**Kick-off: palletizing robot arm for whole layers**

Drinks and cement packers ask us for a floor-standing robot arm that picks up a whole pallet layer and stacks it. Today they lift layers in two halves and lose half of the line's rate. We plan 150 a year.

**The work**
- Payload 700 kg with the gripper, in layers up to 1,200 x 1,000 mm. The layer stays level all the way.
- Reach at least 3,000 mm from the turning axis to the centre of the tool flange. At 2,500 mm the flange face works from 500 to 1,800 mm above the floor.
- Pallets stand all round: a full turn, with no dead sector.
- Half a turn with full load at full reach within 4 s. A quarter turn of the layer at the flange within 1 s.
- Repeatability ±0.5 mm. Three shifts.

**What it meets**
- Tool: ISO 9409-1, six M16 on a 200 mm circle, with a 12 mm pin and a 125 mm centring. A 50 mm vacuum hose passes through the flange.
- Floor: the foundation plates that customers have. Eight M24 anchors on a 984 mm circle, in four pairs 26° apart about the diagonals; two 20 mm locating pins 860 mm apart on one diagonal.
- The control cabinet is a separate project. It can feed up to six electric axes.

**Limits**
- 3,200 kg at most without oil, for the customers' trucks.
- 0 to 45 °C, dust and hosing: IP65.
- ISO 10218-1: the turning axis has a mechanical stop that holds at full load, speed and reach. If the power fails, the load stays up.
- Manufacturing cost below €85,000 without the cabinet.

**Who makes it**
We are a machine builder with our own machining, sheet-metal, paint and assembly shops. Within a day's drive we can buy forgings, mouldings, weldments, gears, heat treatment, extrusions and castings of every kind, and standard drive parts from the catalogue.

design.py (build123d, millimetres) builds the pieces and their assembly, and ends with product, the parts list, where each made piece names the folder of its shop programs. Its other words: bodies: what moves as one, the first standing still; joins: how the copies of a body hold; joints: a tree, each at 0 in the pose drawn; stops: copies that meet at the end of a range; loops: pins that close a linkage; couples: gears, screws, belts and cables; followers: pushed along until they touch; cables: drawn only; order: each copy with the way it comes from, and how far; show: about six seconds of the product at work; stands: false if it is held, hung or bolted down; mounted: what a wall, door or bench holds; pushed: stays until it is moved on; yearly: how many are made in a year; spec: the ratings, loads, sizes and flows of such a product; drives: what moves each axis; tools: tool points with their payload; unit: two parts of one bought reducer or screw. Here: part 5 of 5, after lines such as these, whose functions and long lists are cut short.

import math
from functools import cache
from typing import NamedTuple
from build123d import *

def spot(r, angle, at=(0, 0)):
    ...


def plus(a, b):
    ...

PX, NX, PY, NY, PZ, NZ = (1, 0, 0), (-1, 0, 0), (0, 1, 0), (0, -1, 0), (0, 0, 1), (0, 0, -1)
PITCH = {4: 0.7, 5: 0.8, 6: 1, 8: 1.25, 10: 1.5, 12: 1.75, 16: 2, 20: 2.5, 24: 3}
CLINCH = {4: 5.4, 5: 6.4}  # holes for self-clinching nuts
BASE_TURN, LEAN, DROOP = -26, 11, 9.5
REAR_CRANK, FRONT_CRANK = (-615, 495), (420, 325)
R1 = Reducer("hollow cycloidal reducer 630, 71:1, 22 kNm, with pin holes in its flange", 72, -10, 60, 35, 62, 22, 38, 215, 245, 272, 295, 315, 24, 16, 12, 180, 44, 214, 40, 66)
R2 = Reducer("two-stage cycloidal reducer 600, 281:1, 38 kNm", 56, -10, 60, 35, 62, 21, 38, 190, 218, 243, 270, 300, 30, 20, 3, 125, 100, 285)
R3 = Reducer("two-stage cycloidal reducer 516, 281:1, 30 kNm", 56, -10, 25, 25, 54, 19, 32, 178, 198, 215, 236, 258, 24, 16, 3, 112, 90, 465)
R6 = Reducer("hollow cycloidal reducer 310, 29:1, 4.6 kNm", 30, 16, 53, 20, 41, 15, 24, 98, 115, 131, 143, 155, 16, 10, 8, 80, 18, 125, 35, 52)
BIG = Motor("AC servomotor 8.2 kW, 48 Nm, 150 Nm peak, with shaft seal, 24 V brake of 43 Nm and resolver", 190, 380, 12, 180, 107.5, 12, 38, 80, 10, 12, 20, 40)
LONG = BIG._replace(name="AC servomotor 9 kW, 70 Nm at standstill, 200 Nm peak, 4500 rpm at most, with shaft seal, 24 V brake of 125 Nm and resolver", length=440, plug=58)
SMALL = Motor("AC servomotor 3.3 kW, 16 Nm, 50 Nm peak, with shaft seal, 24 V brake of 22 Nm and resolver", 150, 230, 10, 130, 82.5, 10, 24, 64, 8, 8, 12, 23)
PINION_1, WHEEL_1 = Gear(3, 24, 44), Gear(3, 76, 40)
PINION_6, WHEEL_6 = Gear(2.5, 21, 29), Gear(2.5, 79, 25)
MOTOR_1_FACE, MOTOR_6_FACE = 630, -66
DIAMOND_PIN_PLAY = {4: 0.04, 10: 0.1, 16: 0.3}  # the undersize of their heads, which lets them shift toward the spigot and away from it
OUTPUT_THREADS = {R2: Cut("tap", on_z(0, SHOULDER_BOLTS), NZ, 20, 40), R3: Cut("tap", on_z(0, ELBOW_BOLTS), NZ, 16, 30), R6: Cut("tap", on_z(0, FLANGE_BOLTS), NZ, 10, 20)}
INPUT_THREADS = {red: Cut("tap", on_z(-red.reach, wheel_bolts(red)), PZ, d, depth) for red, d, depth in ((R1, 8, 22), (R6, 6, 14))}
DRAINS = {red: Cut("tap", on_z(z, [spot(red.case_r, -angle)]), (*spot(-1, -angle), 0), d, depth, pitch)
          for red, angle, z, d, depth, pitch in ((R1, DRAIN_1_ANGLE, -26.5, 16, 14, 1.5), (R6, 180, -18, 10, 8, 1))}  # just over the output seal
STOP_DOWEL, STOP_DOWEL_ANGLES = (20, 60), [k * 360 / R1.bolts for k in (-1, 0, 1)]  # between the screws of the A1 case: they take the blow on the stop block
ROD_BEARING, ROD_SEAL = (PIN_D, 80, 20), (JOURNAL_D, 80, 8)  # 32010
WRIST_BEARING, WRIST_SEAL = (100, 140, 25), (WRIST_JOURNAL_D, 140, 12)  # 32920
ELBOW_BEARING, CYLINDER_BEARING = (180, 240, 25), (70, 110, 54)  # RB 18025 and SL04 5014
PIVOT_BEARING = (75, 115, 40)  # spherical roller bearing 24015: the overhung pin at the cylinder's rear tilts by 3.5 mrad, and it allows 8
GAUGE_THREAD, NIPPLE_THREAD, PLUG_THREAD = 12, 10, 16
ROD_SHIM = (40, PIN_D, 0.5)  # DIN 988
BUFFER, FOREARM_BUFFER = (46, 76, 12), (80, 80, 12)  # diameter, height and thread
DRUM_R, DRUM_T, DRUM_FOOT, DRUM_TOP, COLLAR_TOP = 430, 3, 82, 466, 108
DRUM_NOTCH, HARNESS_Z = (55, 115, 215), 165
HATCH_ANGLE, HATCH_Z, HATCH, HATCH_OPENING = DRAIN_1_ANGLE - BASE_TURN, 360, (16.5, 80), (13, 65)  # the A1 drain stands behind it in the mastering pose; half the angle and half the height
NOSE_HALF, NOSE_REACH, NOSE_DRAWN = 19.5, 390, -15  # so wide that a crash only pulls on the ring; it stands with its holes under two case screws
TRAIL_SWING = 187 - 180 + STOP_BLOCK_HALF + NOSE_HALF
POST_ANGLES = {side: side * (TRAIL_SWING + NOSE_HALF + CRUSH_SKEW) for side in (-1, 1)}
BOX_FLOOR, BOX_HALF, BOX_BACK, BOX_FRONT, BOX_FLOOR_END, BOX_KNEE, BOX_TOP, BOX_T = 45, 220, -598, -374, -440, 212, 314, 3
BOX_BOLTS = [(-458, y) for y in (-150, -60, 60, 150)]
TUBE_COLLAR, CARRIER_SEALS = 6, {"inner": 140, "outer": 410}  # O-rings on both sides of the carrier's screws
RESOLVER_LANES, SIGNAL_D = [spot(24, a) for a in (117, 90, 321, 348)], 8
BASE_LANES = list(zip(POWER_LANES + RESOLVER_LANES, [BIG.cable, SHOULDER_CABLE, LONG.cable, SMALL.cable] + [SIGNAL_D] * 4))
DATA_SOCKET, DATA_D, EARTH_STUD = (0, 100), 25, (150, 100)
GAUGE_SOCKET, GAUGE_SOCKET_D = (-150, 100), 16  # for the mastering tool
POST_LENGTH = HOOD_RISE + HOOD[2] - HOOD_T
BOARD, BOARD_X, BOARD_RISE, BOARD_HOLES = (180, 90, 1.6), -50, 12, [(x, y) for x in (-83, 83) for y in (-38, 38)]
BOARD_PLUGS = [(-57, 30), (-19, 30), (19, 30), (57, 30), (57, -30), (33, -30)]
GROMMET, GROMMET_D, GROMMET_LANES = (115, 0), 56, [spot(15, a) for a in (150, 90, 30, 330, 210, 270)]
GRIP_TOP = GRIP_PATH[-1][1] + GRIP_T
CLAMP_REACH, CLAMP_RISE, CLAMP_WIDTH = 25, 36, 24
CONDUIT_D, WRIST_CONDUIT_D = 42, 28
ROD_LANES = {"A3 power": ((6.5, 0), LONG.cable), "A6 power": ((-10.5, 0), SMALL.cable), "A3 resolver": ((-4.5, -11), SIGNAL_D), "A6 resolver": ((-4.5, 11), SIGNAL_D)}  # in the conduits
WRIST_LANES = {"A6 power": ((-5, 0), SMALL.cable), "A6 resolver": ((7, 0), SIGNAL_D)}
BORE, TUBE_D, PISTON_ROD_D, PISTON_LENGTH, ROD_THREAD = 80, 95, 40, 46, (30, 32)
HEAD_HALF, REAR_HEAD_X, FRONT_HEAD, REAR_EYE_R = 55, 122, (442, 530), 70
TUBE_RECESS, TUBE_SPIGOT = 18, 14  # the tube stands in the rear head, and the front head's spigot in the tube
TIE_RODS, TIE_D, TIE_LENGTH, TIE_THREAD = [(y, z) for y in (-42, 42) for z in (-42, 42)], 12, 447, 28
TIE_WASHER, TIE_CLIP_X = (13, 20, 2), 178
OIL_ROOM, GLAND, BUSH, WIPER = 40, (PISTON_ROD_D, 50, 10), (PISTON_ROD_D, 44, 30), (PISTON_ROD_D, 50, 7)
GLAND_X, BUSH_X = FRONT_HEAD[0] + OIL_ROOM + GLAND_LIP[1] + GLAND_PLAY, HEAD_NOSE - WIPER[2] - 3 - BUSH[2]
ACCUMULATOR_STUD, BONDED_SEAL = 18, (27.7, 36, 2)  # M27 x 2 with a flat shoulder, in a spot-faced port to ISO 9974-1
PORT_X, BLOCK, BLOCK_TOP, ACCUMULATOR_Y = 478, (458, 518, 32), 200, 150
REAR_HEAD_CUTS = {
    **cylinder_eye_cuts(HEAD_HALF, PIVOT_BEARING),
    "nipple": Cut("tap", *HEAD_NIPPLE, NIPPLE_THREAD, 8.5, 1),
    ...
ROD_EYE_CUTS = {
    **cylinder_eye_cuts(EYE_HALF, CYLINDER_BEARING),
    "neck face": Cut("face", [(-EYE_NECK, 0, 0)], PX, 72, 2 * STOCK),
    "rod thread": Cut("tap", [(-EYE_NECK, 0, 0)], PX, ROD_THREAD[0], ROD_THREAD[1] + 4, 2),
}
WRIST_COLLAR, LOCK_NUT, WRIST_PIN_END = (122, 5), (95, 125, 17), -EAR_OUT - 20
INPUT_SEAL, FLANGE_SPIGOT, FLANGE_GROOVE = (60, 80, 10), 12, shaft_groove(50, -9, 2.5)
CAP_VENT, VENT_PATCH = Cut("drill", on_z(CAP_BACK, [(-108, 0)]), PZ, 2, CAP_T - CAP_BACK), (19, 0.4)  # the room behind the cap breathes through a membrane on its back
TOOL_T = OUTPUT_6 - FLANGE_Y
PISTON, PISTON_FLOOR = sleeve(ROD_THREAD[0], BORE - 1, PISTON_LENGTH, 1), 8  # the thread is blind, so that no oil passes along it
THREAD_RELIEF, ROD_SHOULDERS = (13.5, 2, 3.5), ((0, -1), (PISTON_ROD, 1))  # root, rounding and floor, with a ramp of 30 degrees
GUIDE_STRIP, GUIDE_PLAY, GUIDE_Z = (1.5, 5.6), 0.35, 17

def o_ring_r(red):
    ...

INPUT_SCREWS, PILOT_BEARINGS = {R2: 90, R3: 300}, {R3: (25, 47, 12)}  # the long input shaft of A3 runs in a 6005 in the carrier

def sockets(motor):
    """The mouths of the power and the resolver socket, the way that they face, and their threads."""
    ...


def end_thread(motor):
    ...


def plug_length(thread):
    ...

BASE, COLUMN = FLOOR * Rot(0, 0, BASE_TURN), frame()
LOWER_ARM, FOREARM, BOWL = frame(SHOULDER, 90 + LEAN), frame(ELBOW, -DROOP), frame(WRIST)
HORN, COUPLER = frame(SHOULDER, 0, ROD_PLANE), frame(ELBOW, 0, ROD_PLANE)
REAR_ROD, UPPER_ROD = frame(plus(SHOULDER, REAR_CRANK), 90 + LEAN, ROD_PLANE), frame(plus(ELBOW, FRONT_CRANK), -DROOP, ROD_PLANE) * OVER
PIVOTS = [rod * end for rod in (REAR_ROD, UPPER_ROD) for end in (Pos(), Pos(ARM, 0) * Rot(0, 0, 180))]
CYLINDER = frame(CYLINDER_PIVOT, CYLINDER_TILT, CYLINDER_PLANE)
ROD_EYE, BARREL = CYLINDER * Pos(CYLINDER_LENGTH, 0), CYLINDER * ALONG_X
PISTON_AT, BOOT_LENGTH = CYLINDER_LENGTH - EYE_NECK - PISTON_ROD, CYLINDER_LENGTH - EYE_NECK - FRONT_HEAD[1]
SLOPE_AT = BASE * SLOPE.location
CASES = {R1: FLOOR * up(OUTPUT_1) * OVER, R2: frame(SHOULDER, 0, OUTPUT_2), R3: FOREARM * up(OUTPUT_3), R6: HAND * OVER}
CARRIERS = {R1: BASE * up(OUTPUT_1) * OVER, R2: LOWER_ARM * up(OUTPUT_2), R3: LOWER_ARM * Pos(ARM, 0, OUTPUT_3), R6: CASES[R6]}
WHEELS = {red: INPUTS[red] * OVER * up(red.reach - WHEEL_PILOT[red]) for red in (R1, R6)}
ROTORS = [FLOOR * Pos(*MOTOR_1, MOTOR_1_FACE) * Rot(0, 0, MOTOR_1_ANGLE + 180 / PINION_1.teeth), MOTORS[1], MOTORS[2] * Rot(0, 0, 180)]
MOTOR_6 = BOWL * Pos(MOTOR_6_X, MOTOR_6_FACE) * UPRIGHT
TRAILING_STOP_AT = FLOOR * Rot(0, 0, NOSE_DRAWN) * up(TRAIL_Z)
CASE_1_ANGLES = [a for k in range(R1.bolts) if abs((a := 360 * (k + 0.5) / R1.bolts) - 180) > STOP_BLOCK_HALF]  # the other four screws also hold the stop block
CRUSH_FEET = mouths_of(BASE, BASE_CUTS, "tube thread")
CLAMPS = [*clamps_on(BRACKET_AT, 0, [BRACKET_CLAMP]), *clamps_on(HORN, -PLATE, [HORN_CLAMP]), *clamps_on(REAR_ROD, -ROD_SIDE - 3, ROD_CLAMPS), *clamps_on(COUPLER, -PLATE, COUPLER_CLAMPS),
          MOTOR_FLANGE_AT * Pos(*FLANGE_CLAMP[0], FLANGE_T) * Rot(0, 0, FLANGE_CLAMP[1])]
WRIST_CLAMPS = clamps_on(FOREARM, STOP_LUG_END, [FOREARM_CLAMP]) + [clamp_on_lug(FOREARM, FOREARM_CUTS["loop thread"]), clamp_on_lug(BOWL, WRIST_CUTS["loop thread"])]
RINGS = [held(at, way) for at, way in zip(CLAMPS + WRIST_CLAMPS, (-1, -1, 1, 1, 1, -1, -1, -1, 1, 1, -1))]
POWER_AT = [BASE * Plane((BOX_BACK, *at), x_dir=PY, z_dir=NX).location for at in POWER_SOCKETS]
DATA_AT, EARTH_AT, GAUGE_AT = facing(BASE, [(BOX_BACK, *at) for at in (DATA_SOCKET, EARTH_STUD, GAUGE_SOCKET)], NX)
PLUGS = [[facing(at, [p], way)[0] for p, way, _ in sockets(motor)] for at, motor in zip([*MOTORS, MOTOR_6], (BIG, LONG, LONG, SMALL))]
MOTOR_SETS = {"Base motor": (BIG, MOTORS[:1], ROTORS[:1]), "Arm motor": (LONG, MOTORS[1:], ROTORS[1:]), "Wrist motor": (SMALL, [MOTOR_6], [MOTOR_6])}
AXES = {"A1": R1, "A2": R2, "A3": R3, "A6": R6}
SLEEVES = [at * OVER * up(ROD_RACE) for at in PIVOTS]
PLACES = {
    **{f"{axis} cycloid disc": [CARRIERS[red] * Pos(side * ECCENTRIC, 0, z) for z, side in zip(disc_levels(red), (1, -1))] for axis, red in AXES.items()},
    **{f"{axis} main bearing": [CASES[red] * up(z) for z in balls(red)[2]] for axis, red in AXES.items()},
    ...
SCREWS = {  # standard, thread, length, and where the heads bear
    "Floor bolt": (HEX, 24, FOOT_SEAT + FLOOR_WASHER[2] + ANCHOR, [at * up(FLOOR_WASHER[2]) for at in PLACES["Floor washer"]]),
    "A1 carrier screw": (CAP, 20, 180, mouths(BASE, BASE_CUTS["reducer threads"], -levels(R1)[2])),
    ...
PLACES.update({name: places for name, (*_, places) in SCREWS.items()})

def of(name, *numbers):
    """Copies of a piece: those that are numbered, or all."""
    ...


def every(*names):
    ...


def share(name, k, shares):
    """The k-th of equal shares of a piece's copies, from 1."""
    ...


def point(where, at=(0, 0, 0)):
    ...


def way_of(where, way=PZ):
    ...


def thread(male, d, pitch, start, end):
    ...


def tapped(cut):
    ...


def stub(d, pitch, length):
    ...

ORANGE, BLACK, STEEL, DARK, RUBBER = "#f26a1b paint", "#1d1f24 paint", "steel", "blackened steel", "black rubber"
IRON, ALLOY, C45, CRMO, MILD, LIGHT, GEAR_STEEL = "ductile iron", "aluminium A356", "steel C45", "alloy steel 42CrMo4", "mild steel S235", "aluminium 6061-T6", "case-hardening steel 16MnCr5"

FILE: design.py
MADE = {  # the wrist bowl is solution-treated, quenched and aged to T6 before it is machined
    "Base": (IRON, ORANGE), "Column": (IRON, ORANGE), "Lower arm": (IRON, ORANGE), "Forearm": (IRON, BLACK), "Rod horn": (IRON, ORANGE), "Coupler": (IRON, ORANGE),
    "Rear rod": (IRON, ORANGE), "Upper rod": (IRON, ORANGE), "Wrist bowl": (ALLOY, ORANGE), "Rear head": (IRON, BLACK), "Rod eye": (IRON, BLACK),
    "Rod pin": (CRMO, ORANGE), "Rod pin sleeve": (CRMO, ORANGE), "Wrist pin": (CRMO, STEEL), "Wrist sleeve": (C45, STEEL), "Wrist retainer": (C45, ORANGE), "Clamp ring": (C45, ORANGE),
    "Motor flange": (C45, BLACK), "Elbow cap": (LIGHT, BLACK), "Tool flange": (C45, STEEL), "Base cable tube": (C45, STEEL), "Wrist cable tube": (C45, STEEL),
    "Base pinion": (GEAR_STEEL, STEEL), "Wrist pinion": (GEAR_STEEL, STEEL), "Base centre gear": (GEAR_STEEL, STEEL), "Wrist centre gear": (GEAR_STEEL, STEEL),
    "Cylinder tube": ("structural steel S355", BLACK), "Front head": (C45, BLACK), "Valve block": (C45, BLACK), "Piston": (C45, STEEL), "Piston rod": (CRMO, "chrome"), "Tie rod": (CRMO, DARK),
    "Crank pin": (CRMO, DARK), "Pivot pin": (CRMO, DARK), "Cylinder spacer": (C45, DARK), "Guard strap": (MILD, BLACK),
    "Left drum half": (MILD, BLACK), "Right drum half": (MILD, BLACK), "Drum ring": (MILD, BLACK), "Connector box": (MILD, BLACK), "Connector plate": (MILD, BLACK), "Converter hood": (MILD, BLACK),
    "Converter board": ("FR4", "green plastic"), "Harness bracket": (MILD, BLACK), "Cable bracket": (MILD, BLACK), "Tube liner": ("acetal (POM)", "black plastic"),
    "Trailing stop": ("structural steel S355", DARK), "Stop block": ("structural steel S355", DARK), "Crush tube": (MILD, DARK), "Crush plug": (C45, DARK), "Drum hatch": (MILD, BLACK),
    "Wrist spacer": (C45, STEEL), "Pivot spacer": (C45, DARK),
}
PLANNED_THREADS = {
    "Tie rod": [thread(True, TIE_D, PITCH[TIE_D], (0, 0, a), (0, 0, b)) for a, b in ((0, TIE_THREAD), (TIE_LENGTH, TIE_LENGTH - TIE_THREAD))],
    "Rear head": tapped(REAR_HEAD_CUTS["tie threads"]),
    "Rod eye": tapped(ROD_EYE_CUTS["rod thread"]),
    "Piston": [thread(False, ROD_THREAD[0], 2, (0, 0, PISTON_LENGTH), (0, 0, PISTON_FLOOR + 3))],
    "Piston rod": [thread(True, ROD_THREAD[0], 2, (0, 0, a), (0, 0, b)) for a, b in [(z + way * ROD_THREAD[1], z + way * THREAD_RELIEF[2]) for z, way in ROD_SHOULDERS]],
}
REDUCER_KG = {R1: (70, 107, 10.4, 22, 10), R2: (65, 92, 1.9, 16.5, 8), R3: (32, 70, 5.7, 12, 3.6), R6: (14, 12, 2.9, 2.5, 1.6)}  # case, carrier, input, a disc, a bearing
MOTOR_KG = {BIG: (11, 15, 13, 0.4, 4.6, 0.4), LONG: (12.5, 19, 16, 0.4, 7, 0.4), SMALL: (4.5, 5.8, 4.4, 0.15, 1.7, 0.3)}
MOTOR_PARTS = {"housing": BLACK, "stator": "copper", "rotor": STEEL, "bearing": STEEL, "brake": DARK, "resolver": "copper"}
BRIGHT_SCREWS = ("Floor bolt", "Tool flange screw", "Earth stud", "Board screw", "Socket screw")
PAINTED_SCREWS = ("A2 case screw", "Shoulder screw", "Short shoulder screw", "Horn screw", "A3 case screw", "Elbow screw", "Rod pin screw", "Retainer screw", "A6 case screw", "Clamp ring screw")


def bought(name, finish, material, grams, threads=None):
    return {"bought": name, "finish": finish, "material": material, "grams": round(grams), **({"threads": threads} if threads else {})}


def reducer_pieces(axis, red):
    case, carrier, shaft, disc, bearing = (1000 * kg for kg in REDUCER_KG[red])
    return {
        f"{axis} reducer case": bought(red.name, ORANGE, STEEL, case, red in DRAINS and tapped(DRAINS[red])),
        f"{axis} reducer carrier": bought(red.name, ORANGE if red is R2 else STEEL, STEEL, carrier, red in OUTPUT_THREADS and tapped(OUTPUT_THREADS[red])),
        f"{axis} reducer input": bought(red.name, STEEL, STEEL, shaft, red in INPUT_THREADS and tapped(INPUT_THREADS[red])),
        f"{axis} cycloid disc": bought(red.name, STEEL, STEEL, disc),
        f"{axis} main bearing": bought(red.name, STEEL, STEEL, bearing),
        f"{axis} output seal": bought(red.name, RUBBER, "rubber FKM", 1.2 * red.race_r),
        f"{axis} case O-ring": {"bought": f"ORING {2 * o_ring_r(red) - 2.5:g}x2.5", "material": "rubber NBR"},
        **({} if red.tube_r else {f"{axis} crank shaft": bought(red.name, STEEL, STEEL, 23 * red.carrier_r)}),
        **({f"{axis} pilot bearing": bought(red.name, STEEL, STEEL, 80)} if red in PILOT_BEARINGS else {}),
    }


def motor_pieces(name, motor):
    threads = {"housing": [thread(True, d, 1, p, Vector(p) - Vector(way) * 12) for p, way, d in sockets(motor)], "rotor": tapped(end_thread(motor))}
    return {f"{name} {part}": bought(motor.name, finish, "aluminium" if part == "housing" else STEEL, 1000 * kg, threads.get(part)) for (part, finish), kg in zip(MOTOR_PARTS.items(), MOTOR_KG[motor])}


def seal(sizes, grams, material="rubber NBR"):
    return bought("lip seal {} x {} x {}".format(*sizes), RUBBER, material, grams)


O_RINGS = {"Tube O-ring": "75x3", "Port O-ring": "15x2.5", "A1 tube O-ring": "76x2.5", "A6 tube O-ring": "66x2.5", "Motor flange O-ring": "96x2.5", "Cap O-ring": "255x3",
           "Motor O-ring": f"{BIG.spigot}x2", "Wrist motor O-ring": f"{SMALL.spigot}x2", **{f"A1 {name} O-ring": f"{bore}x3" for name, bore in CARRIER_SEALS.items()}}
PIECES = {
    **{name: {"folder": name.lower().replace(" ", "_"), "material": material, "finish": finish, **({"threads": PLANNED_THREADS[name]} if name in PLANNED_THREADS else {})} for name, (material, finish) in MADE.items()},
    **{name: {"bought": f"{kind} M{d}x{length}", "finish": ORANGE if name in PAINTED_SCREWS else "zinc steel" if name in BRIGHT_SCREWS else DARK} for name, (kind, d, length, _) in SCREWS.items()},
    **{name: piece for axis, red in AXES.items() for name, piece in reducer_pieces(axis, red).items()},
    **{part: piece for name, (motor, *_) in MOTOR_SETS.items() for part, piece in motor_pieces(name, motor).items()},
    **{name: {"bought": f"ORING {size}", "material": "rubber NBR"} for name, size in O_RINGS.items()},
    **{f"Clinch nut M{d}": {"bought": f"CLINCH M{d}", "finish": "zinc steel"} for d in CLINCH},
    "Floor washer": {"bought": "ISO7089 M24", "finish": "zinc steel"},
    "Tie nut": {"bought": "ISO4032 M12", "finish": DARK},
    "Earth nut": {"bought": "ISO4032 M8", "finish": "zinc steel"},
    "Joint dowel": {"bought": "ISO2338 16x35"},
    **{name: bought(f"hardened and ground diamond locating pin {d} p6 x {length}, head {d - DIAMOND_PIN_PLAY[d]:g}", finish, STEEL, grams)
       for name, d, length, finish, grams in (("Reducer dowel", 16, 35, STEEL, 45), ("Elbow dowel", 16, 50, ORANGE, 67), ("Tool flange dowel", 10, 35, STEEL, 17), ("Tube dowel", 4, 10, STEEL, 1))},
    "Collar dowel": {"bought": "ISO2338 4x8"},
    "Stop dowel": bought("hardened dowel pin ISO 8734 {} m6 x {}".format(*STOP_DOWEL), STEEL, STEEL, 147),
    "Piston seal": bought("compact piston seal 80 x 60 x 22.4 with guide rings, 400 bar", RUBBER, "rubber NBR", 65),
    "Rod shim": bought("shim ring DIN 988 {} x {} x {}".format(*ROD_SHIM), STEEL, STEEL, 3),
    "Wrist lock nut": bought("lock nut KMK 19, M95 x 2, with locking screw", STEEL, STEEL, 620, [thread(False, LOCK_NUT[0], 2, (0, 0, 0), (0, 0, LOCK_NUT[2]))]),
    "Tie washer": bought("washer ISO 7092 {} x {} x {}, 300 HV".format(*TIE_WASHER), DARK, STEEL, 3),
    "Tie rod clip": bought("band clip 12 x 18 with screw", "zinc steel", STEEL, 25),
    "Back-up ring": {**bought("split back-up ring for O-ring 75 x 3", "white plastic", "PTFE", 2), "flexible": True},
    "Bonded seal": bought("bonded seal ring M27, 27.7 x 36 x 2, 400 bar", "zinc steel", STEEL, 6),
    "A1 end washer": bought("washer DIN 440 13.5 x 44 x 4", DARK, STEEL, 44),
    "A6 end washer": bought("washer DIN 440 9 x 28 x 3", DARK, STEEL, 13),
    "A3 seal washer": bought("bonded washer 12.7 x 18 x 1.5", "zinc steel", STEEL, 1),
    "A3 input seal": seal(INPUT_SEAL, 28, "rubber FKM"),
    "A1 tube seal": seal((80, 100, 10), 35), "A6 tube seal": seal((70, 90, 10), 30), "Rod pivot seal": seal(ROD_SEAL, 20), "Wrist pivot seal": seal(WRIST_SEAL, 70),
    "End cover": bought("end cover seal 24 x 7", RUBBER, "rubber NBR", 3), "Pin cover": bought("end cover seal 24 x 7", ORANGE, "rubber NBR", 3),
    "Piston rod seal": bought("hydraulic rod seal 40 x 50 x 10, 400 bar", RUBBER, "rubber NBR", 8),
    **{name: bought("hexagonal bellows 96 x 50, 40 to 340 long, cuffs 62, with two screened vents", RUBBER, "rubber NBR", grams) for name, grams in (("Rod boot", 95), ("Boot cuff", 5))},
    "Boot clamp": bought("ear clamp 68 x 7", DARK, "stainless steel 304", 10),
    "Wiper": bought("rod wiper 40 x 50 x 7", RUBBER, "rubber NBR", 12),
    "Guide bush": bought("plain bearing bush 40 x 44 x 30", "bronze", "bronze", 66),
    "Rod bearing cup": bought("taper roller bearing 32010", STEEL, STEEL, 130), "Rod bearing cone": bought("taper roller bearing 32010", STEEL, STEEL, 240),
    "Wrist bearing cup": bought("taper roller bearing 32920", STEEL, STEEL, 400), "Wrist bearing cone": bought("taper roller bearing 32920", STEEL, STEEL, 750),
    "Coupler bearing outer ring": bought("crossed roller bearing RB 18025, sealed", STEEL, STEEL, 1400), "Coupler bearing inner ring": bought("crossed roller bearing RB 18025, sealed", STEEL, STEEL, 2000),
    "Eye bearing outer ring": bought("cylindrical roller bearing SL04 5014, sealed", STEEL, STEEL, 720), "Eye bearing inner ring": bought("cylindrical roller bearing SL04 5014, sealed", STEEL, STEEL, 1100),
    "Pivot bearing outer ring": bought("spherical roller bearing 24015, sealed", STEEL, STEEL, 560), "Pivot bearing inner ring": bought("spherical roller bearing 24015, sealed", STEEL, STEEL, 940),
    **{name: {**bought(f"retaining clip, snap ring SB {d}", DARK, "spring steel", 23), "flexible": True} for name, (_, d, _) in (("Retaining clip", CYLINDER_BEARING), ("Pivot clip", PIVOT_BEARING))},
    "Pivot guide ring": {**bought("split guide ring, of strip {} x {}".format(*GUIDE_STRIP), "black plastic", "PTFE", 6), "flexible": True},
    **{name: bought(f"keyed motor plug M{motor.plug}, 4 + 2 poles, {amps} A", "nickel", "brass", grams, [thread(False, motor.plug, 1, (0, 0, -10), (0, 0, 0))])
       for name, motor, amps, grams in (("Base motor plug", BIG, 70, 320), ("Power plug", LONG, 150, 750), ("Small plug", SMALL, 30, 110))},
    "Signal plug": bought("keyed signal plug M17, 9 poles", "nickel", "brass", 60, [thread(False, 17, 1, (0, 0, -10), (0, 0, 0))]),
    "Power socket": bought("modular motor socket, size 24 B: 6 poles of 150 A, 6 of 16 A, and earth", "#55585e paint", "aluminium", 560),
    "Data socket": bought("data socket M23, 17 poles", "nickel", "brass", 70, stub(DATA_D, 1.5, 18)),
    "Data socket nut": bought("lock nut M25 x 1.5", "nickel", "brass", 12, [thread(False, DATA_D, 1.5, (0, 0, 0), (0, 0, 5))]),
    "Gauge socket": bought("socket M12 for the mastering tool, 4 poles", "nickel", "brass", 20, stub(GAUGE_SOCKET_D, 1.5, 14)),
    "Gauge socket nut": bought("lock nut M16 x 1.5", "nickel", "brass", 4, [thread(False, GAUGE_SOCKET_D, 1.5, (0, 0, 0), (0, 0, 4))]),
    "Grommet": bought("slit grommet 56 x 3 for six cables", RUBBER, "rubber EPDM", 28),  # the slits of the grommets and inserts are not drawn
    "Column grommet": bought("slit strain relief grommet 66 x 4 for eight cables", RUBBER, "rubber EPDM", 36),
    "Wrist grommet": bought("grommet 62, bore 52", RUBBER, "rubber EPDM", 38),
    "Cable insert": bought("slit strain relief insert 42 for four cables", RUBBER, "rubber EPDM", 12),
    "Wrist cable insert": bought("slit strain relief insert 28 for two cables", RUBBER, "rubber EPDM", 7),
    "Harness grommet": bought("slit grommet 120 x 110 for eight cables", RUBBER, "rubber EPDM", 330),
    "Hood gasket": bought("self-adhesive foam tape 9 x 3", "black foam", "foam", 4),
    "Board spacer": bought("hexagon spacer M4 x 12", "nickel", "brass", 4, stub(4, PITCH[4], 6) + [thread(False, 4, PITCH[4], (0, 0, BOARD_RISE), (0, 0, BOARD_RISE - 9))]),
    "Hood post": bought(f"hexagon spacer M5 x {POST_LENGTH}", "zinc steel", STEEL, 58, stub(5, PITCH[5], 6) + [thread(False, 5, PITCH[5], (0, 0, POST_LENGTH), (0, 0, POST_LENGTH - 9))]),
    "Thread plug": bought("screw plug M10", "white plastic", "PA6", 1, stub(10, PITCH[10], 7)),
    "Arm thread plug": bought("screw plug M10", ORANGE, "PA6", 1, stub(10, PITCH[10], 7)),
    "Forearm thread plug": bought("screw plug M8", "#9a9da3 plastic", "PA6", 1, stub(8, PITCH[8], 7)),
    "Harness clamp": bought("hinged conduit holder 42", "black plastic", "PA6", 28), "Wrist harness clamp": bought("hinged conduit holder 28", "black plastic", "PA6", 24),
    **{name: bought("polyurethane buffer {} x {} with M{} stud".format(*size) + grade, "white plastic", "polyurethane", grams, stub(size[2], PITCH[size[2]], 1.5 * size[2]))
       for name, size, grade, grams in (("Buffer", BUFFER, "", 170), ("Forearm buffer", FOREARM_BUFFER, ", solid, 95 Shore A", 530))},
    # Gauge, disc, couplings and oil plugs seal with rings of their own, which are not drawn
    "Accumulator": bought("bladder accumulator 6 l, 330 bar, nitrogen", BLACK, STEEL, 15500, [thread(True, 27, 2, (0, 0, BLOCK[0]), (0, 0, BLOCK[0] + ACCUMULATOR_STUD))]),
    "Pressure gauge": bought("pressure gauge 63, 0 to 400 bar", "#e4e6e8 paint", "stainless steel", 260, stub(14, 1.5, 12)),
    "Bursting disc": bought("bursting disc plug M20 x 1.5, 330 bar", "zinc steel", STEEL, 260, stub(20, 1.5, 14)),
    "Test coupling": bought("test coupling M12 x 1.5 with cap", "zinc steel", STEEL, 80, stub(12, 1.5, 12)),
    "Breather": bought("breather filter M10 x 1", "zinc steel", STEEL, 50, stub(NIPPLE_THREAD, 1, 8)),
    "Oil plug": bought("magnetic oil plug M16 x 1.5", "zinc steel", STEEL, 38, stub(PLUG_THREAD, 1.5, 12)),
    "Cap vent": bought(f"self-adhesive vent {VENT_PATCH[0]} mm, membrane on a nylon backing", "black plastic", "PA6", 1),
    "Drain valve": bought("oil drain valve M16 x 1.5 with hose nipple and cap", "zinc steel", STEEL, 75, stub(PLUG_THREAD, 1.5, 12)),
    "Drain plug": bought("magnetic oil plug M10 x 1", ORANGE, STEEL, 10, stub(DRAINS[R6].d, 1, 6)),
    "Gauge cartridge": bought("mastering gauge cartridge M12 with feeler and cap", "zinc steel", STEEL, 48, stub(GAUGE_THREAD, PITCH[GAUGE_THREAD], 10)),
    "Grease nipple": bought("grease nipple M10 x 1 with cap", ORANGE, STEEL, 20, stub(NIPPLE_THREAD, 1, 7)),
    "Eye grease nipple": bought("grease nipple DIN 71412 M10 x 1", DARK, STEEL, 9, stub(NIPPLE_THREAD, 1, 7)),
}


def case_side(axis):
    return every(f"{axis} reducer case", f"{axis} main bearing", f"{axis} output seal")


def carrier_side(axis):
    return every(f"{axis} reducer carrier", f"{axis} cycloid disc", f"{axis} crank shaft", f"{axis} pilot bearing")


def reducer(axis):
    return case_side(axis) + carrier_side(axis) + (of(f"{axis} reducer input") if AXES[axis].tube_r else [])


MOTOR_OF = {"A1": ("Base motor", 1), "A2": ("Arm motor", 1), "A3": ("Arm motor", 2), "A6": ("Wrist motor", 1)}


def motor_part(axis, part):
    name, k = MOTOR_OF[axis]
    return f"{name} {part}-{k}"


def rotor(axis):
    return motor_part(axis, "rotor")


def stator_side(axis):
    name, k = MOTOR_OF[axis]
    return [motor_part(axis, part) for part in ("housing", "stator", "brake", "resolver")] + of(f"{name} bearing", 2 * k - 1, 2 * k)


def drive(axis, rated, peak, speed):
    return {"joint": axis, "by": [motor_part(axis, "stator"), rotor(axis)], "rated": rated, "peak": peak, "speed": speed, "brake": True}


def motor_plugs(k):
    return [f"Signal plug-{k}", f"Power plug-{k - 1}" if k > 1 else "Base motor plug-1"]


def motor_fittings(k):
    return share("Motor screw", k, 3) + motor_plugs(k)


def eye_side(k):
    return share("Rod bearing cup", k, 4) + share("Rod pivot seal", k, 4)


def pin_side(k):
    return [copy for name in ("Rod pin", "Rod pin screw", "Rod bearing cone", "Rod shim", "Rod pin sleeve", "Sleeve screw", "Pin cover") for copy in share(name, k, 4)]


def clamp(k):
    """The holders are counted along the harness."""
    return of("Harness clamp", k) if k <= len(CLAMPS) else of("Wrist harness clamp", k - len(CLAMPS))


def clamps(*numbers):
    return [copy for k in numbers for copy in clamp(k) + of("Harness clamp screw", k)]


INSERTS = {1: "Cable insert-1", 8: "Cable insert-2", 9: "Wrist cable insert-1", 11: "Wrist cable insert-2"}
BODIES = {
    "base": of("Base"),
    "trailing stop": of("Trailing stop"),
    "column": [*every("Column", "A1 case screw", "A1 case O-ring", "A1 tube seal", "A2 case screw", "A2 case O-ring", "Stop block", "Stop block screw", "Rod horn", "Horn screw", "Harness bracket", "Bracket screw",
                      "Cable bracket", "Cable bracket screw", "Column grommet", "Pivot pin", "Pivot screw", "Motor O-ring"), *case_side("A1"), *case_side("A2"),
               *stator_side("A1"), *stator_side("A2"), *motor_fittings(1), *motor_fittings(2), *eye_side(1), *clamps(1, 2), INSERTS[1], *of("Joint dowel"), *of("Oil plug", 1, 2, 3),
               *of("Gauge cartridge", 1, 2), *of("Buffer"), *every("Stop dowel", "Drain valve", "Pivot spacer", "Pivot bearing inner ring", "Pivot guide ring")],
    "A1 input": every("A1 reducer input", "Base centre gear", "A1 gear screw"),
    "A1 rotor": [rotor("A1"), *every("Base pinion", "A1 end washer", "A1 pinion screw")],
    "A2 rotor": [rotor("A2"), "A2 reducer input-1", "A2 input screw-1"],
    "lower arm": [*every("Lower arm", "Shoulder screw", "Short shoulder screw", "Elbow screw", "Elbow dowel", "Elbow cap", "Cap O-ring", "Cap vent", "Crank pin", "Crank pin screw", "End cover", "Arm thread plug"), *carrier_side("A2"), *carrier_side("A3"),
                  "Reducer dowel-2", "Gauge cartridge-3", "Forearm buffer-3", *every("Cylinder spacer", "Eye bearing inner ring"), "Eye grease nipple-2"],
    "forearm": [*every("Forearm", "A3 case screw", "A3 case O-ring", "Motor flange", "Motor flange O-ring", "A3 input seal", "Motor flange screw", "Coupler bearing inner ring", "Wrist bearing cup", "Wrist pivot seal",
                       "Forearm thread plug"), *of("Forearm buffer", 1, 2), *case_side("A3"), *stator_side("A3"), *motor_fittings(3), *clamps(8, 9, 10), INSERTS[8], INSERTS[9], *of("Oil plug", 4, 5)],
    "A3 rotor": [rotor("A3"), *every("A3 reducer input", "A3 seal washer", "A3 input screw")],
    "coupler": [*every("Coupler", "Coupler bearing outer ring", "Clamp ring", "Clamp ring screw"), *eye_side(2), *eye_side(3), *clamps(6, 7)],
    "rear rod": ["Rear rod-1", *pin_side(1), *pin_side(2), *clamps(3, 4, 5)],
    "upper rod": ["Upper rod-1", *pin_side(3), *pin_side(4), "Grease nipple-3"],
    "wrist": [*every("Wrist bowl", "Wrist pin", "Wrist bearing cone", "Wrist spacer", "Collar dowel", "Wrist sleeve", "Wrist lock nut", "Wrist retainer", "Retainer screw", "A6 case screw", "A6 case O-ring", "A6 tube seal", "Wrist motor O-ring",
                     "Wrist motor screw", "Thread plug", "Small plug", "Drain plug", "Wrist grommet"), *case_side("A6"), *stator_side("A6"), *eye_side(4), *clamps(11), INSERTS[11],
              "Signal plug-4", "Oil plug-6", "Gauge cartridge-4", *of("Grease nipple", 1, 2)],
    "A6 input": every("A6 reducer input", "Wrist centre gear", "A6 gear screw"),
    "A6 rotor": every("Wrist motor rotor", "Wrist pinion", "A6 end washer", "A6 pinion screw"),
    "flange": [*every("Tool flange", "Tool flange screw", "Tool flange dowel", "Wrist cable tube", "Tube dowel", "A6 tube O-ring"), *carrier_side("A6")],
    "barrel": [*every("Rear head", "Cylinder tube", "Front head", "Tie rod", "Tie washer", "Tie nut", "Tie rod clip", "Tube O-ring", "Back-up ring", "Piston rod seal", "Guide bush", "Wiper", "Rod boot",
                      "Valve block", "Port O-ring", "Valve block screw", "Accumulator", "Bonded seal", "Guard strap", "Strap screw", "Pressure gauge", "Bursting disc", "Test coupling", "Breather"),
               *every("Pivot bearing outer ring", "Pivot clip"), "Eye grease nipple-1", "Boot clamp-1"],
    "piston": [*every("Piston", "Piston seal", "Piston rod", "Rod eye", "Eye bearing outer ring", "Retaining clip", "Boot cuff"), "Boot clamp-2"],
}
EYES = ["Rod horn-1", "Coupler-1", "Coupler-1", "Wrist bowl-1"]
PRESSED = {
    "Base-1": ["Reducer dowel-1", "Harness grommet-1"], "Column-1": ["A1 tube seal-1", *of("Joint dowel")], "Lower arm-1": ["Reducer dowel-2", "Elbow dowel-1", "Cap O-ring-1"], "Elbow cap-1": ["Cap O-ring-1"],
    "Forearm-1": every("Wrist bearing cup", "Wrist pivot seal"), "Wrist bowl-1": every("A6 tube seal", "Wrist grommet", "Wrist sleeve"), "Tool flange-1": ["Tool flange dowel-1"], "Front head-1": every("Piston rod seal", "Guide bush", "Wiper"),
    "Motor flange-1": ["A3 input seal-1"], "Connector box-1": of("Clinch nut M5")[:7], "Connector plate-1": of("Clinch nut M5", 8, 9) + every("Clinch nut M4", "Grommet"),
    "Rear head-1": ["Pivot bearing outer ring-1"], "Rod eye-1": ["Eye bearing outer ring-1"], "Piston-1": ["Piston seal-1"], "A2 reducer carrier-1": ["End cover-1"], "A3 reducer carrier-1": ["End cover-2"],
    "Wrist pin-1": ["Collar dowel-1"], "Stop block-1": of("Stop dowel"), "Left drum half-1": of("Clinch nut M5")[9:], **{tube: share("Crush plug", k, 2) for k, tube in enumerate(of("Crush tube"), 1)},
    "Wrist cable tube-1": ["Tube dowel-1"], "Cable bracket-1": ["Column grommet-1"], **{clamp(k)[0]: [insert] for k, insert in INSERTS.items()},
    **{sleeve: [cover] for sleeve, cover in zip(of("Rod pin sleeve"), of("Pin cover"))},
}


def put(copies, way=PZ, travel=60):
    return {"put": copies, "from": list(way), "travel": travel}


def fit(name, *numbers):
    """Each copy goes in along its own axis; those that lie alike go in one step."""
    steps = {}
    for k in numbers or range(1, len(PLACES[name]) + 1):
        steps.setdefault(tuple(way_of(PLACES[name][k - 1])), []).append(f"{name}-{k}")
    return [put(copies, way, SCREWS[name][2] + 5 if name in SCREWS else 50) for way, copies in steps.items()]


def reach_in(copies, *moves):
    return {"put": copies, "path": [list(Vector(way) * length) for way, length in moves]}


def fit_share(name, k, shares):
    return fit(name, *[int(copy.split("-")[-1]) for copy in share(name, k, shares)])


def group(name, steps, way, travel):
    return [{"group": name, "steps": steps}, put([f"@{name}"], way, travel)]


def first(*copies):
    return {"put": list(copies)}


def with_ring(name, ring_name, way, travel):
    """A piece goes in with its O-ring already in the groove."""
    return group(name.lower(), [first(f"{name}-1"), put(of(ring_name), way, travel)], way, travel)


def bearing_steps(kind, numbers):
    return [step for k in numbers for step in (put([f"{kind} bearing cup-{k}", f"{kind} bearing cone-{k}"], way_of(PLACES[f"{kind} pivot seal"][k - 1])), *fit(f"{kind} pivot seal", k))]


def pin_steps(k):
    """The shim lies on the floor of the sleeve, which goes on from the other side: it can be changed with the rod in place."""
    return [put(of("Rod pin", k), way_of(PIVOTS[k - 1]), 150), *fit_share("Rod pin screw", k, 4),
            *group(f"sleeve {k}", [first(*of("Rod pin sleeve", k)), put(of("Rod shim", k), way_of(PIVOTS[k - 1]))], way_of(SLEEVES[k - 1]), 60), *fit("Sleeve screw", k), *fit("Pin cover", k)]


def clamp_steps(*numbers):
    inserts = [put([INSERTS[k]], way_of(RINGS[k - 1], NZ if k in (1, 9) else PZ), 30) for k in numbers if k in INSERTS]
    return [put([clamp(k)[0] for k in numbers], way_of((CLAMPS + WRIST_CLAMPS)[numbers[0] - 1]), 50), *fit("Harness clamp screw", *numbers), *inserts]


def case_1_steps():
    """The screws of the A1 case are brought in under it, between the posts."""
    sectors = ((0, 75, 160, 25), (75, 90, 80, -7.5), (90, 120, 160, 108), (120, 150, 160, 165), (210, 225, 80, 307.5), (225, 240, 80, 322.5), (240, 360, 160, 300))
    return [reach_in([copy for copy, a in zip(of("A1 case screw"), CASE_1_ANGLES) if low < a < high], (NZ, drop), ((*spot(1, way), 0), 500)) for low, high, drop, way in sectors]


def crush_steps(k):
    """The foot is screwed to its post, and the tube is driven onto it; a key reaches the screw through the head."""
    (foot, head), way, out = share("Crush plug", k, 2), way_of(CRUSH_FEET[k - 1]), (*spot(1, BASE_TURN + list(POST_ANGLES.values())[k - 1]), 0)
    return [put([foot], way), *fit("Crush tube screw", k), {"group": f"crush tube {k}", "steps": [first(f"Crush tube-{k}"), put([head], way)]}, reach_in([f"@crush tube {k}"], (way, 25), (out, 200))]


def arm_motor(axis, travel):
    """The reducer's input gear is fixed to the motor on the bench."""
    washer = [put(of("A3 seal washer"), NEAR)] if axis == "A3" else []
    return group(f"{axis} motor", [first(*stator_side(axis), rotor(axis)), put(of(f"{axis} reducer input"), NEAR, 90), *washer, *fit(f"{axis} input screw")], FAR, travel)


def motor_steps(k):
    return [*fit_share("Motor screw", k, 3), *[reach_in([plug], (way_of(PLUGS[k - 1][0]), 20), ((FAR, NZ, PZ)[k - 1], 400)) for plug in motor_plugs(k)]]


def reducer_start(axis):
    return [first(*reducer(axis)), put(of(f"{axis} case O-ring"), way_of(CASES[AXES[axis]], NZ), 100)]


NEAR, FAR, REAR, FORWARD, BACK = NY, PY, way_of(BASE, NX), way_of(CYLINDER, PX), way_of(CYLINDER, NX)
ORDER = [
    first("Base-1"), *fit("Floor washer"), *fit("Floor bolt"), *with_ring("Base cable tube", "A1 tube O-ring", PZ, 320), put(every("A1 inner O-ring", "A1 outer O-ring"), PZ, 320), *fit("Reducer dowel", 1),
    put(of("Trailing stop"), PZ, 330),
    *group("A1 reducer", [*reducer_start("A1"), *fit("Drain valve")], PZ, 330), *fit("A1 carrier screw"), put(of("Base centre gear"), PZ, 110), *fit("A1 gear screw"),
    put(of("Column"), PZ, 230), *case_1_steps(), {"group": "stop block", "steps": [first("Stop block-1"), *fit("Stop dowel")]}, reach_in(["@stop block"], (NZ, R1.flange + 5), (NX, 300)),
    reach_in(of("Stop block screw"), (NZ, 150), (NX, 300)), *crush_steps(1), *crush_steps(2),
    put(of("A1 tube seal")), put(of("Tube liner"), PZ, 380), *fit("Motor O-ring"),
    *group("cable bracket", [first("Cable bracket-1"), put(of("Column grommet"))], PZ, 500), *fit("Cable bracket screw"),
    *group("A1 motor", [first(*stator_side("A1"), rotor("A1")), put(of("Base pinion"), NZ, 90), put(of("A1 end washer"), NZ), *fit("A1 pinion screw")], PZ, 700), *motor_steps(1),
    *group("A2 reducer", [*reducer_start("A2"), *fit("End cover", 1)], NEAR, 320), *fit("A2 case screw"), *arm_motor("A2", 200), *motor_steps(2),
    *fit("Oil plug", 1, 2, 3), *fit("Buffer"), *fit("Gauge cartridge", 1, 2), *fit("Joint dowel"),
    *group("horn", [first("Rod horn-1"), *bearing_steps("Rod", (1, 2)), put(of("Harness bracket"), FAR), *fit("Bracket screw"), *clamp_steps(1, 2)], FAR, 80), *fit("Horn screw"),
    *group("lower arm", [first("Lower arm-1"), *fit("Reducer dowel", 2), *fit("Forearm buffer", 3), *fit("Arm thread plug"),
                         *group("elbow cap", [first("Elbow cap-1"), put(of("Cap O-ring"), NEAR), *fit("Cap vent")], FAR, 60)], NEAR, 150), *fit("Shoulder screw"), *fit("Short shoulder screw"),
    *group("forearm", [
        first("Forearm-1"), *bearing_steps("Wrist", [1]), put(of("Wrist spacer"), FAR, 130), *bearing_steps("Wrist", [2]), *fit("Oil plug", 4, 5), *fit("Forearm thread plug"), *fit("Forearm buffer", 1, 2), *clamp_steps(9), *clamp_steps(10),
        *group("A3 reducer", [*reducer_start("A3"), *fit("End cover", 2)], NEAR, 200), *fit("A3 case screw"),
        *group("coupler", [first("Coupler-1"), put(every("Coupler bearing outer ring", "Coupler bearing inner ring"), FAR), put(of("Clamp ring"), FAR), *fit("Clamp ring screw"),
                           *bearing_steps("Rod", (3, 4, 5, 6)), *clamp_steps(6, 7)], FAR, 140),
        *group("motor flange", [first("Motor flange-1"), put(every("A3 input seal", "Motor flange O-ring"), NEAR)], FAR, 80), *fit("Motor flange screw"), *clamp_steps(8),
        *arm_motor("A3", 400), *motor_steps(3)], FAR, 200),
    put(of("Elbow dowel"), NEAR), *fit("Elbow screw"), *fit("Gauge cartridge", 3),

    *group("wrist", [
        first("Wrist bowl-1"), put(of("A6 tube seal")), *fit("Oil plug", 6), *fit("Grease nipple", 1, 2), *fit("Thread plug"), put(of("Wrist grommet"), FAR), *clamp_steps(11),
        *group("A6 reducer", [*reducer_start("A6"), *fit("Drain plug"), put(of("Wrist centre gear")), *fit("A6 gear screw")], NZ, 100), *fit("A6 case screw"),
        *group("wrist cable tube", [first("Wrist cable tube-1"), put(of("A6 tube O-ring"), PZ, 240), put(of("Tube dowel"), NZ)], NZ, 240), *fit("Gauge cartridge", 4),
        put(of("Wrist motor O-ring"), PZ, 400), put(of("Tool flange"), NZ), put(of("Tool flange dowel"), NZ), *fit("Tool flange screw"),
        *group("A6 motor", [first(*stator_side("A6"), rotor("A6")), put(of("Wrist pinion"), NZ, 70), put(of("A6 end washer"), NZ), *fit("A6 pinion screw")], PZ, 480),
        *fit("Wrist motor screw"), *fit("Small plug"), *fit("Signal plug", 4), *bearing_steps("Rod", (7, 8))], PX, 220),
    put(of("Wrist sleeve", 1), NEAR, 90), put(of("Wrist sleeve", 2), FAR, 90), *group("wrist pin", [first("Wrist pin-1"), put(of("Collar dowel"), NEAR)], NEAR, 300),
    put(of("Wrist lock nut"), FAR, 40), *fit("Wrist retainer"), *fit("Retainer screw"),
    *group("rear rod", [first("Rear rod-1"), *clamp_steps(3, 4, 5)], way_of(REAR_ROD, PY), 250), *pin_steps(1), *pin_steps(2),
    put(of("Upper rod"), way_of(UPPER_ROD, NY), 200), *pin_steps(3), *pin_steps(4), *fit("Grease nipple", 3),
    *group("counterbalance", [
        first("Rear head-1"), put(every("Pivot bearing outer ring", "Pivot bearing inner ring"), NEAR, 90), *fit("Pivot clip"), put(of("Pivot spacer"), FAR), *fit("Eye grease nipple", 1),
        put(of("Breather"), way_of(CYLINDER, NY)), put(of("Cylinder tube"), FORWARD), *fit("Tie rod"), put(of("Tie rod clip"), FORWARD, 390),
        *group("piston", [first("Piston rod-1"), put(of("Piston"), BACK), put(of("Piston seal"), BACK)], FORWARD, 340),
        *group("front head", [first("Front head-1"), put(of("Piston rod seal"), BACK), put(of("Back-up ring"), BACK), put(of("Tube O-ring"), BACK), put(of("Guide bush"), FORWARD), put(of("Wiper"), FORWARD)], FORWARD, 190),
        *fit("Tie washer"), *fit("Tie nut"), *group("boot", [first("Rod boot-1", "Boot cuff-1"), put(of("Boot clamp", 1), BACK), put(of("Boot clamp", 2), FORWARD)], FORWARD, 120),
        *group("rod eye", [first("Rod eye-1"), put(every("Eye bearing outer ring", "Eye bearing inner ring"), NEAR, 80), *fit("Retaining clip"), *fit("Cylinder spacer")], FORWARD, 60),
        put(of("Port O-ring"), way_of(CYLINDER, PY)), *group("accumulator", [first("Valve block-1"), put(of("Bonded seal"), BACK), put(of("Accumulator"), BACK)], way_of(CYLINDER, PY), 60), *fit("Valve block screw"),
        put(of("Guard strap"), NEAR, 130), *fit("Strap screw"), put(every("Pressure gauge", "Bursting disc", "Test coupling"), NEAR)], BACK, 260),
    put(of("Crank pin"), NEAR, 220), *fit("Crank pin screw"), *fit("Eye grease nipple", 2), *with_ring("Pivot pin", "Pivot guide ring", NEAR, 240), *fit("Pivot screw"),
    put(of("Harness grommet"), REAR, 300),
    *[step for k, name, side, nuts in ((1, "Left drum half", PY, fit("Clinch nut M5", 10, 11, 12, 13)), (2, "Right drum half", NY, []))
      for step in group(name.lower(), [first(f"{name}-1"), put(of("Drum ring", k), way_of(BASE, -Vector(side)), 450), *nuts], way_of(BASE, side), 450)],
    *fit("Drum screw"), put(of("Drum hatch"), way_of(BASE, (*spot(1, HATCH_ANGLE), 0))), *fit("Hatch screw"),
    *group("connector box", [first("Connector box-1"), reach_in(of("Clinch nut M5", 1, 2, 3, 4), (NZ, 20), (REAR, -200)), put(of("Clinch nut M5", 5, 6, 7), way_of(BASE, PX), 280)], REAR, 200),
    reach_in(of("Box screw"), (PZ, 60), (REAR, 400)),
    *group("connector plate", [
        first("Connector plate-1"), *fit("Clinch nut M4"), *fit("Clinch nut M5", 8, 9), *fit("Power socket"), *fit("Socket screw"), put(of("Data socket"), way_of(DATA_AT)), put(of("Data socket nut"), way_of(DATA_AT, NZ)), *fit("Earth stud"),
        put(of("Gauge socket"), way_of(GAUGE_AT)), put(of("Gauge socket nut"), way_of(GAUGE_AT, NZ)),
        put(of("Earth nut"), way_of(EARTH_AT)), put(of("Grommet"), way_of(SLOPE_AT)), *fit("Board spacer"), *fit("Hood post"), put(of("Converter board"), way_of(SLOPE_AT)), *fit("Board screw"),
        put(of("Hood gasket"), way_of(SLOPE_AT), 100), put(of("Converter hood"), way_of(SLOPE_AT), 100), *fit("Hood screw")], REAR, 270),
    *[reach_in(of("Plate screw", k, k + 2), (PZ, 30), (way_of(BASE, side), 400)) for k, side in ((1, NY), (2, PY))], *fit("Plate screw", 5, 6, 7),
]


def via(body, where, at, way):
    return [body, point(where, at), way_of(where, way)]


def heading(body, link_at, at, angle, lane, slope=0):
    """A point of the harness on a link: it runs at the angle in side view and slopes toward the far side."""
    return via(body, link_at * Pos(*at) * Rot(0, 0, angle) * Rot(0, slope, 0), (0, *lane), PX)


PEDESTAL_LOOP = [((-DRUM_R, 0, HARNESS_Z), 0, 0), ((-200, 0, HARNESS_Z), 0, 0), ((-85, -60, 160), -55, 5), ((35, -125, 135), 0, 12), ((170, 20, 80), 90, 5), ((30, 145, 55), 190, 5),
                 ((-60, 55, 120), 280, -45), ((0, 0, 270), 360, -90)]  # place, heading and slope


def through_base(lane):
    """The cables lie in a loose turn in the pedestal: 1.5 m between the two grommets that grip them take the twist of A1, 130 degrees a metre at most."""
    x, y = lane
    return [*[heading("base", BASE, at, angle, (y, -x), slope) for at, angle, slope in PEDESTAL_LOOP], via("column", BASE, (x, y, MOTOR_1_FACE + GRIP_TOP), PZ)]


def through_clamp(body, k, lane, side=0):
    """The middle of a holder, or one of its two faces."""
    return via(body, RINGS[k - 1], (*lane, side * CLAMP_WIDTH / 2), PZ)


def to_the_horn(lane):
    return [heading("column", COLUMN, (5, 805, -125), 110, lane, 80), heading("column", HORN, (-480, -10, -80), 140, lane), through_clamp("column", 1, lane, -1)]


def in_rod_conduit(lane):
    """Up the rear rod, and in a loop under the A3 motor that slackens as the forearm goes down."""
    return [through_clamp("column", 1, lane), through_clamp("column", 2, lane),
            heading("column", HORN, (*REAR_CRANK, -140), 88, lane, 40), *[through_clamp("rear rod", k, lane) for k in (3, 4, 5)],
            heading("coupler", COUPLER, (-625, 490, -114), 58, lane), heading("coupler", COUPLER, (-478, 535, -103), -19, lane, -24), through_clamp("coupler", 6, lane), through_clamp("coupler", 7, lane),
            heading("coupler", COUPLER, (-190, 110, -110), 256, lane), heading("forearm", FOREARM, (0, -204, -258), 11, lane), through_clamp("forearm", 8, lane)]


def in_wrist_conduit(lane):
    """Through the hollow forearm, and in a service loop round the far end of the wrist pin: its 0.76 m bend to a radius of 125 at the least, with the forearm right down."""
    return [through_clamp("forearm", 9, lane), heading("forearm", FOREARM, (425, 34, -155), 30, lane, -72), heading("forearm", FOREARM, (470, 72, -20), 30, lane, -40), heading("forearm", FOREARM, (620, 95, 20), -14, lane),
            heading("forearm", FOREARM, (940, 18, 18), -5, lane), through_clamp("forearm", 10, lane), heading("wrist", BOWL, (20, 60, -420), -5, lane), through_clamp("wrist", 11, lane)]


def to_the_wrist(lane):
    return [heading("forearm", FOREARM, (215, 10, -250), -50, lane, -15), through_clamp("forearm", 9, lane, -1), *in_wrist_conduit(lane), through_clamp("wrist", 11, lane, 1),
            via("wrist", RINGS[10], (*lane, 60), PZ)]


def into_plug(body, plug, thread):
    return via(body, plug, (0, 0, plug_length(thread)), NZ)


def power_cable(k, motor, socket, side, way, body):
    lane, d = BASE_LANES[k]
    return {"d": d, "finish": RUBBER, "through": [via("base", POWER_AT[socket], (side * 24, 0, -14), NZ), *through_base(lane), *way, into_plug(body, PLUGS[k][0], motor.plug)]}


def from_board(k):
    plug, drop = Vector(plus((BOARD_X, 0), BOARD_PLUGS[k])), Vector(plus(GROMMET, GROMMET_LANES[k]))
    way, level = (drop - plug).normalized(), Vector(0, 0, (80, 72, 64, 64, 64, 76)[k])
    return [via("base", SLOPE_AT, (plug.X, plug.Y, BOARD_RISE + BOARD[2] + 10), PZ), via("base", SLOPE_AT, plug + way * 42 + level, way), via("base", SLOPE_AT, drop - way * 42 + level, way),
            via("base", SLOPE_AT, drop + level - Vector(0, 0, 42), NZ), via("base", SLOPE_AT, (drop.X, drop.Y, -12), NZ)]


def resolver_cable(k, way, body):
    return {"d": SIGNAL_D, "finish": RUBBER, "through": [*from_board(k), *through_base(RESOLVER_LANES[k]), *way, into_plug(body, PLUGS[k][1], 17)]}


def to_the_shoulder(lane):
    return [heading("column", COLUMN, (45, 805, -115), 30, lane, 66), heading("column", COLUMN, (270, 790, -215), -5, lane, 12)]


def to_the_elbow(lane):
    return [heading("forearm", FOREARM, (85, 135, -365), 160, lane, 55)]


def to_the_forearm(cable):
    lane, _ = ROD_LANES[cable]
    return [*to_the_horn(lane), *in_rod_conduit(lane), through_clamp("forearm", 8, lane, 1)]


CABLES = [
    power_cable(0, BIG, 1, 1, [], "column"),
    power_cable(1, LONG, 1, -1, to_the_shoulder((-9, 0)), "column"),
    power_cable(2, LONG, 0, 1, to_the_forearm("A3 power") + to_the_elbow((9, 0)), "forearm"),
    power_cable(3, SMALL, 0, -1, to_the_forearm("A6 power") + to_the_wrist(WRIST_LANES["A6 power"][0]), "wrist"),
    resolver_cable(0, [], "column"),
    resolver_cable(1, to_the_shoulder((9, 0)), "column"),
    resolver_cable(2, to_the_forearm("A3 resolver") + to_the_elbow((-9, 0)), "forearm"),
    resolver_cable(3, to_the_forearm("A6 resolver") + to_the_wrist(WRIST_LANES["A6 resolver"][0]), "wrist"),
    {"d": SIGNAL_D, "finish": RUBBER, "through": [*from_board(4), via("base", BASE, (-495, -50, 120), (0, 0.6, -0.8)), via("base", DATA_AT, (0, 0, -18), PZ)]},
    {"d": SIGNAL_D, "finish": RUBBER, "through": [*from_board(5), via("base", BASE, (-503, -140, 150), NZ), via("base", GAUGE_AT, (0, 0, -14), PZ)]},
    {"d": 6, "finish": "#9bb52a rubber", "through": [via("base", EARTH_AT, (0, 0, -BOX_T - 5.3), NZ), via("base", BASE, (*BOX_BOLTS[3], BOX_FLOOR + BOX_T + 8), NZ)]},
    {"d": 8, "finish": "white plastic", "through": [heading("column", COLUMN, (*at, 120), angle, (0, 0)) for at, angle in (((-352, 582), 235), ((-350, 534), 305), ((-282, 514), 0))]},  # the white hose under the rib, without its fittings
    # The corrugated conduits round the cables, each from holder to holder; their ribs are not drawn
    {"d": CONDUIT_D, "finish": "black plastic", "through": in_rod_conduit((0, 0))},
    {"d": WRIST_CONDUIT_D, "finish": "black plastic", "through": in_wrist_conduit((0, 0))},
]


def hinge(name, on, moves, where, axis=PY, **more):
    return {"name": name, "type": "hinge", "on": on, "moves": moves, "at": point(where), "axis": list(axis), **more}


RATIOS = {"A1": (R1.pins - 1) * WHEEL_1.teeth / PINION_1.teeth, "A2": 5 * R2.pins + 1, "A3": 5 * R3.pins + 1, "A6": (R6.pins - 1) * WHEEL_6.teeth / PINION_6.teeth}
TRAIL_RANGE = [BASE_TURN + side * TRAIL_SWING - NOSE_DRAWN for side in (-1, 1)]

product = {
    "name": "KR 700 PA palletizing robot",
    "yearly": 150,
    "pieces": PIECES,
    "bodies": BODIES,
    "joins": [*[[copy, seat, "press"] for seat, copies in PRESSED.items() for copy in copies], *[[copy, seat, "press"] for k, seat in enumerate(EYES) for copy in eye_side(k + 1)],
              ["Drum ring-1", "Left drum half-1", "weld"], ["Drum ring-2", "Right drum half-1", "weld"], ["Hood gasket-1", "Connector plate-1", "glue"],
              ["Cap vent-1", "Elbow cap-1", "glue"], ["Tube liner-1", "Base cable tube-1", "rests"], ["Tie rod clip-1", "Tie rod-4", "clamp"],
              ["Boot clamp-1", "Rod boot-1", "clamp"], ["Rod boot-1", "Front head-1", "press"], ["Boot clamp-2", "Boot cuff-1", "clamp"], ["Boot cuff-1", "Rod eye-1", "press"]],
    "joints": [
        hinge("A1", "base", "column", CASES[R1], PZ, range=[-185 + BASE_TURN, 185 + BASE_TURN]),
        hinge("A2", "column", "lower arm", CASES[R2], range=[LEAN - 30, LEAN + 100]),
        # No one place of A2 lets A3 run from end to end: the controller also keeps the forearm between 108 degrees down and 10 up, short of its buffers, which a range can't say
        hinge("A3", "lower arm", "forearm", CASES[R3], range=[-120.5, 39.5], after={"A2": 84}),
        hinge("A6", "wrist", "flange", CASES[R6], PZ, range=[-350, 350]),
        hinge("trailing stop", "base", "trailing stop", TRAILING_STOP_AT, PZ, range=TRAIL_RANGE),
        hinge("coupler", "forearm", "coupler", COUPLER),
        hinge("wrist", "forearm", "wrist", BOWL),
        hinge("rear rod", "column", "rear rod", PIVOTS[0]),
        hinge("upper rod", "coupler", "upper rod", PIVOTS[2]),
        hinge("barrel", "column", "barrel", CYLINDER),
        {"name": "piston", "type": "slide", "on": "barrel", "moves": "piston", "at": point(BARREL, (0, 0, BUSH_X + BUSH[2] / 2)), "axis": FORWARD,
         "range": [math.ceil(REAR_HEAD_X - TUBE_RECESS + PISTON_LENGTH - PISTON_AT), math.floor(FRONT_HEAD[0] - PISTON_AT)]},
        hinge("A1 input", "column", "A1 input", WHEELS[R1], PZ),
        hinge("A1 rotor", "column", "A1 rotor", ROTORS[0], PZ),
        hinge("A2 rotor", "column", "A2 rotor", ROTORS[1]),
        hinge("A3 rotor", "forearm", "A3 rotor", ROTORS[2]),
        hinge("A6 input", "wrist", "A6 input", WHEELS[R6], PZ),
        hinge("A6 rotor", "wrist", "A6 rotor", MOTOR_6, PZ),
    ],
    "stops": [{"joint": "trailing stop", "at": at, "between": ["Trailing stop-1", head]} for at, head in zip(TRAIL_RANGE, of("Crush plug", 2, 4))],
    "followers": [{"joint": "trailing stop", "between": ["Trailing stop-1", "Stop block-1"], "pushed": True}],
    "loops": [{"between": pair, "at": point(where), "axis": PY} for pair, where in ((["rear rod", "coupler"], PIVOTS[1]), (["upper rod", "wrist"], PIVOTS[3]), (["piston", "lower arm"], ROD_EYE))],
    "couples": [
        {"follows": "A1 input", "drive": "A1", "ratio": R1.pins - 1, "between": ["A1 reducer input-1", "A1 cycloid disc-1"], "unit": True},
        {"follows": "A1 rotor", "drive": "A1 input", "ratio": -WHEEL_1.teeth / PINION_1.teeth, "between": ["Base pinion-1", "Base centre gear-1"]},
        {"follows": "A2 rotor", "drive": "A2", "ratio": RATIOS["A2"], "between": ["A2 reducer input-1", "A2 crank shaft-1"], "unit": True},
        {"follows": "A3 rotor", "drive": "A3", "ratio": -RATIOS["A3"], "between": ["A3 reducer input-1", "A3 crank shaft-1"], "unit": True},
        {"follows": "A6 input", "drive": "A6", "ratio": 1 - R6.pins, "between": ["A6 reducer input-1", "A6 cycloid disc-1"], "unit": True},
        {"follows": "A6 rotor", "drive": "A6 input", "ratio": -WHEEL_6.teeth / PINION_6.teeth, "between": ["Wrist pinion-1", "Wrist centre gear-1"]},
    ],
    # Rated and peak: the motor's torque through the gearing at 90%, or the reducer's limit if that is lower.
    # The speeds are top speeds: a lift of the full load lasts about a second and draws on the peak.
    # The brakes of A2 and A3 hold 35 kNm, so that the arm stays up with its load (32 kNm) even if the counterbalance has lost its oil.
    "drives": [drive("A1", 8800, 22000, 75), drive("A2", 15000, 37800, 80), drive("A3", 12000, 30000, 70), drive("A6", 1500, 4600, 177)],
    "tools": [{"on": "Tool flange-1", "at": point(CARRIERS[R6], (0, 0, TOOL_T)), "payload_kg": 700}],
    # Supply: the controller's cabinet gives each motor 3 x 400 V from its own servo drive (rated and peak: A1 26 and 60 A, A2 41 and 103 A, A3 33 and 82 A, A6 10 and 30 A;
    # every plug and socket is rated for its peak), each brake 24 V, 2 A from its brake output, and the converter board 24 V, 0.3 A. The stop button on the pendant cuts drives and brakes there.
    # The motors of A2 and A3 give 1.45 Nm an ampere, and so 328 V of their own at the 3750 rpm of A2's top speed.
    # Cables 1 to 4 (A1 and A3 4 x 10, A2 4 x 16, A6 4 x 2.5, each + 2 x 1 mm2; PUR, 90 C): phases, earth and brake of A1, A2, A3 and A6, from the two motor sockets.
    # Four in a bundle at 40 C, 10 mm2 carry 34 A and 16 mm2 carry 46 A by the table of EN 60204-1 for 70 C, and these a fifth more.
    # Cables 5 to 8: the resolvers and thermistors of A1, A2, A3 and A6, to J1 to J4 of the converter board.
    # Cable 9: 24 V and data, from J5 to the data socket; the board's lamp is for service, with the hood off.
    # Cable 10: the mastering tool's two signals and its supply, from J6 to the gauge socket.
    # Cable 11: earth, from its stud to the base; its ring lugs, which lie on bare metal, are not drawn
    "cables": CABLES,
    "order": ORDER,
    "show": [
        {"move": {"A2": 62, "A3": -18}, "seconds": 1.5},
        {"move": {"A2": 20, "A3": -12}, "seconds": 1.1},
        {"move": {"A1": -100, "A6": 190}, "seconds": 1.8},
        {"move": {"A2": 70, "A3": -45}, "seconds": 1.2},
        {"move": {"A1": 0, "A2": 0, "A3": 0, "A6": 0}, "seconds": 1.9},
    ],
    "stands": False,
    "mounted": every("Base", "Floor bolt"),
    "spec": {"grams": 2850000, "mates": [["Tool flange-1", "PCD 200"]],
             "loads": [{"on": "Tool flange-1", "newtons": 6900, "way": NZ, "at": point(CARRIERS[R6], (0, 0, TOOL_T))}, {"in": "Cylinder tube-1", "bar": 280}]},
}
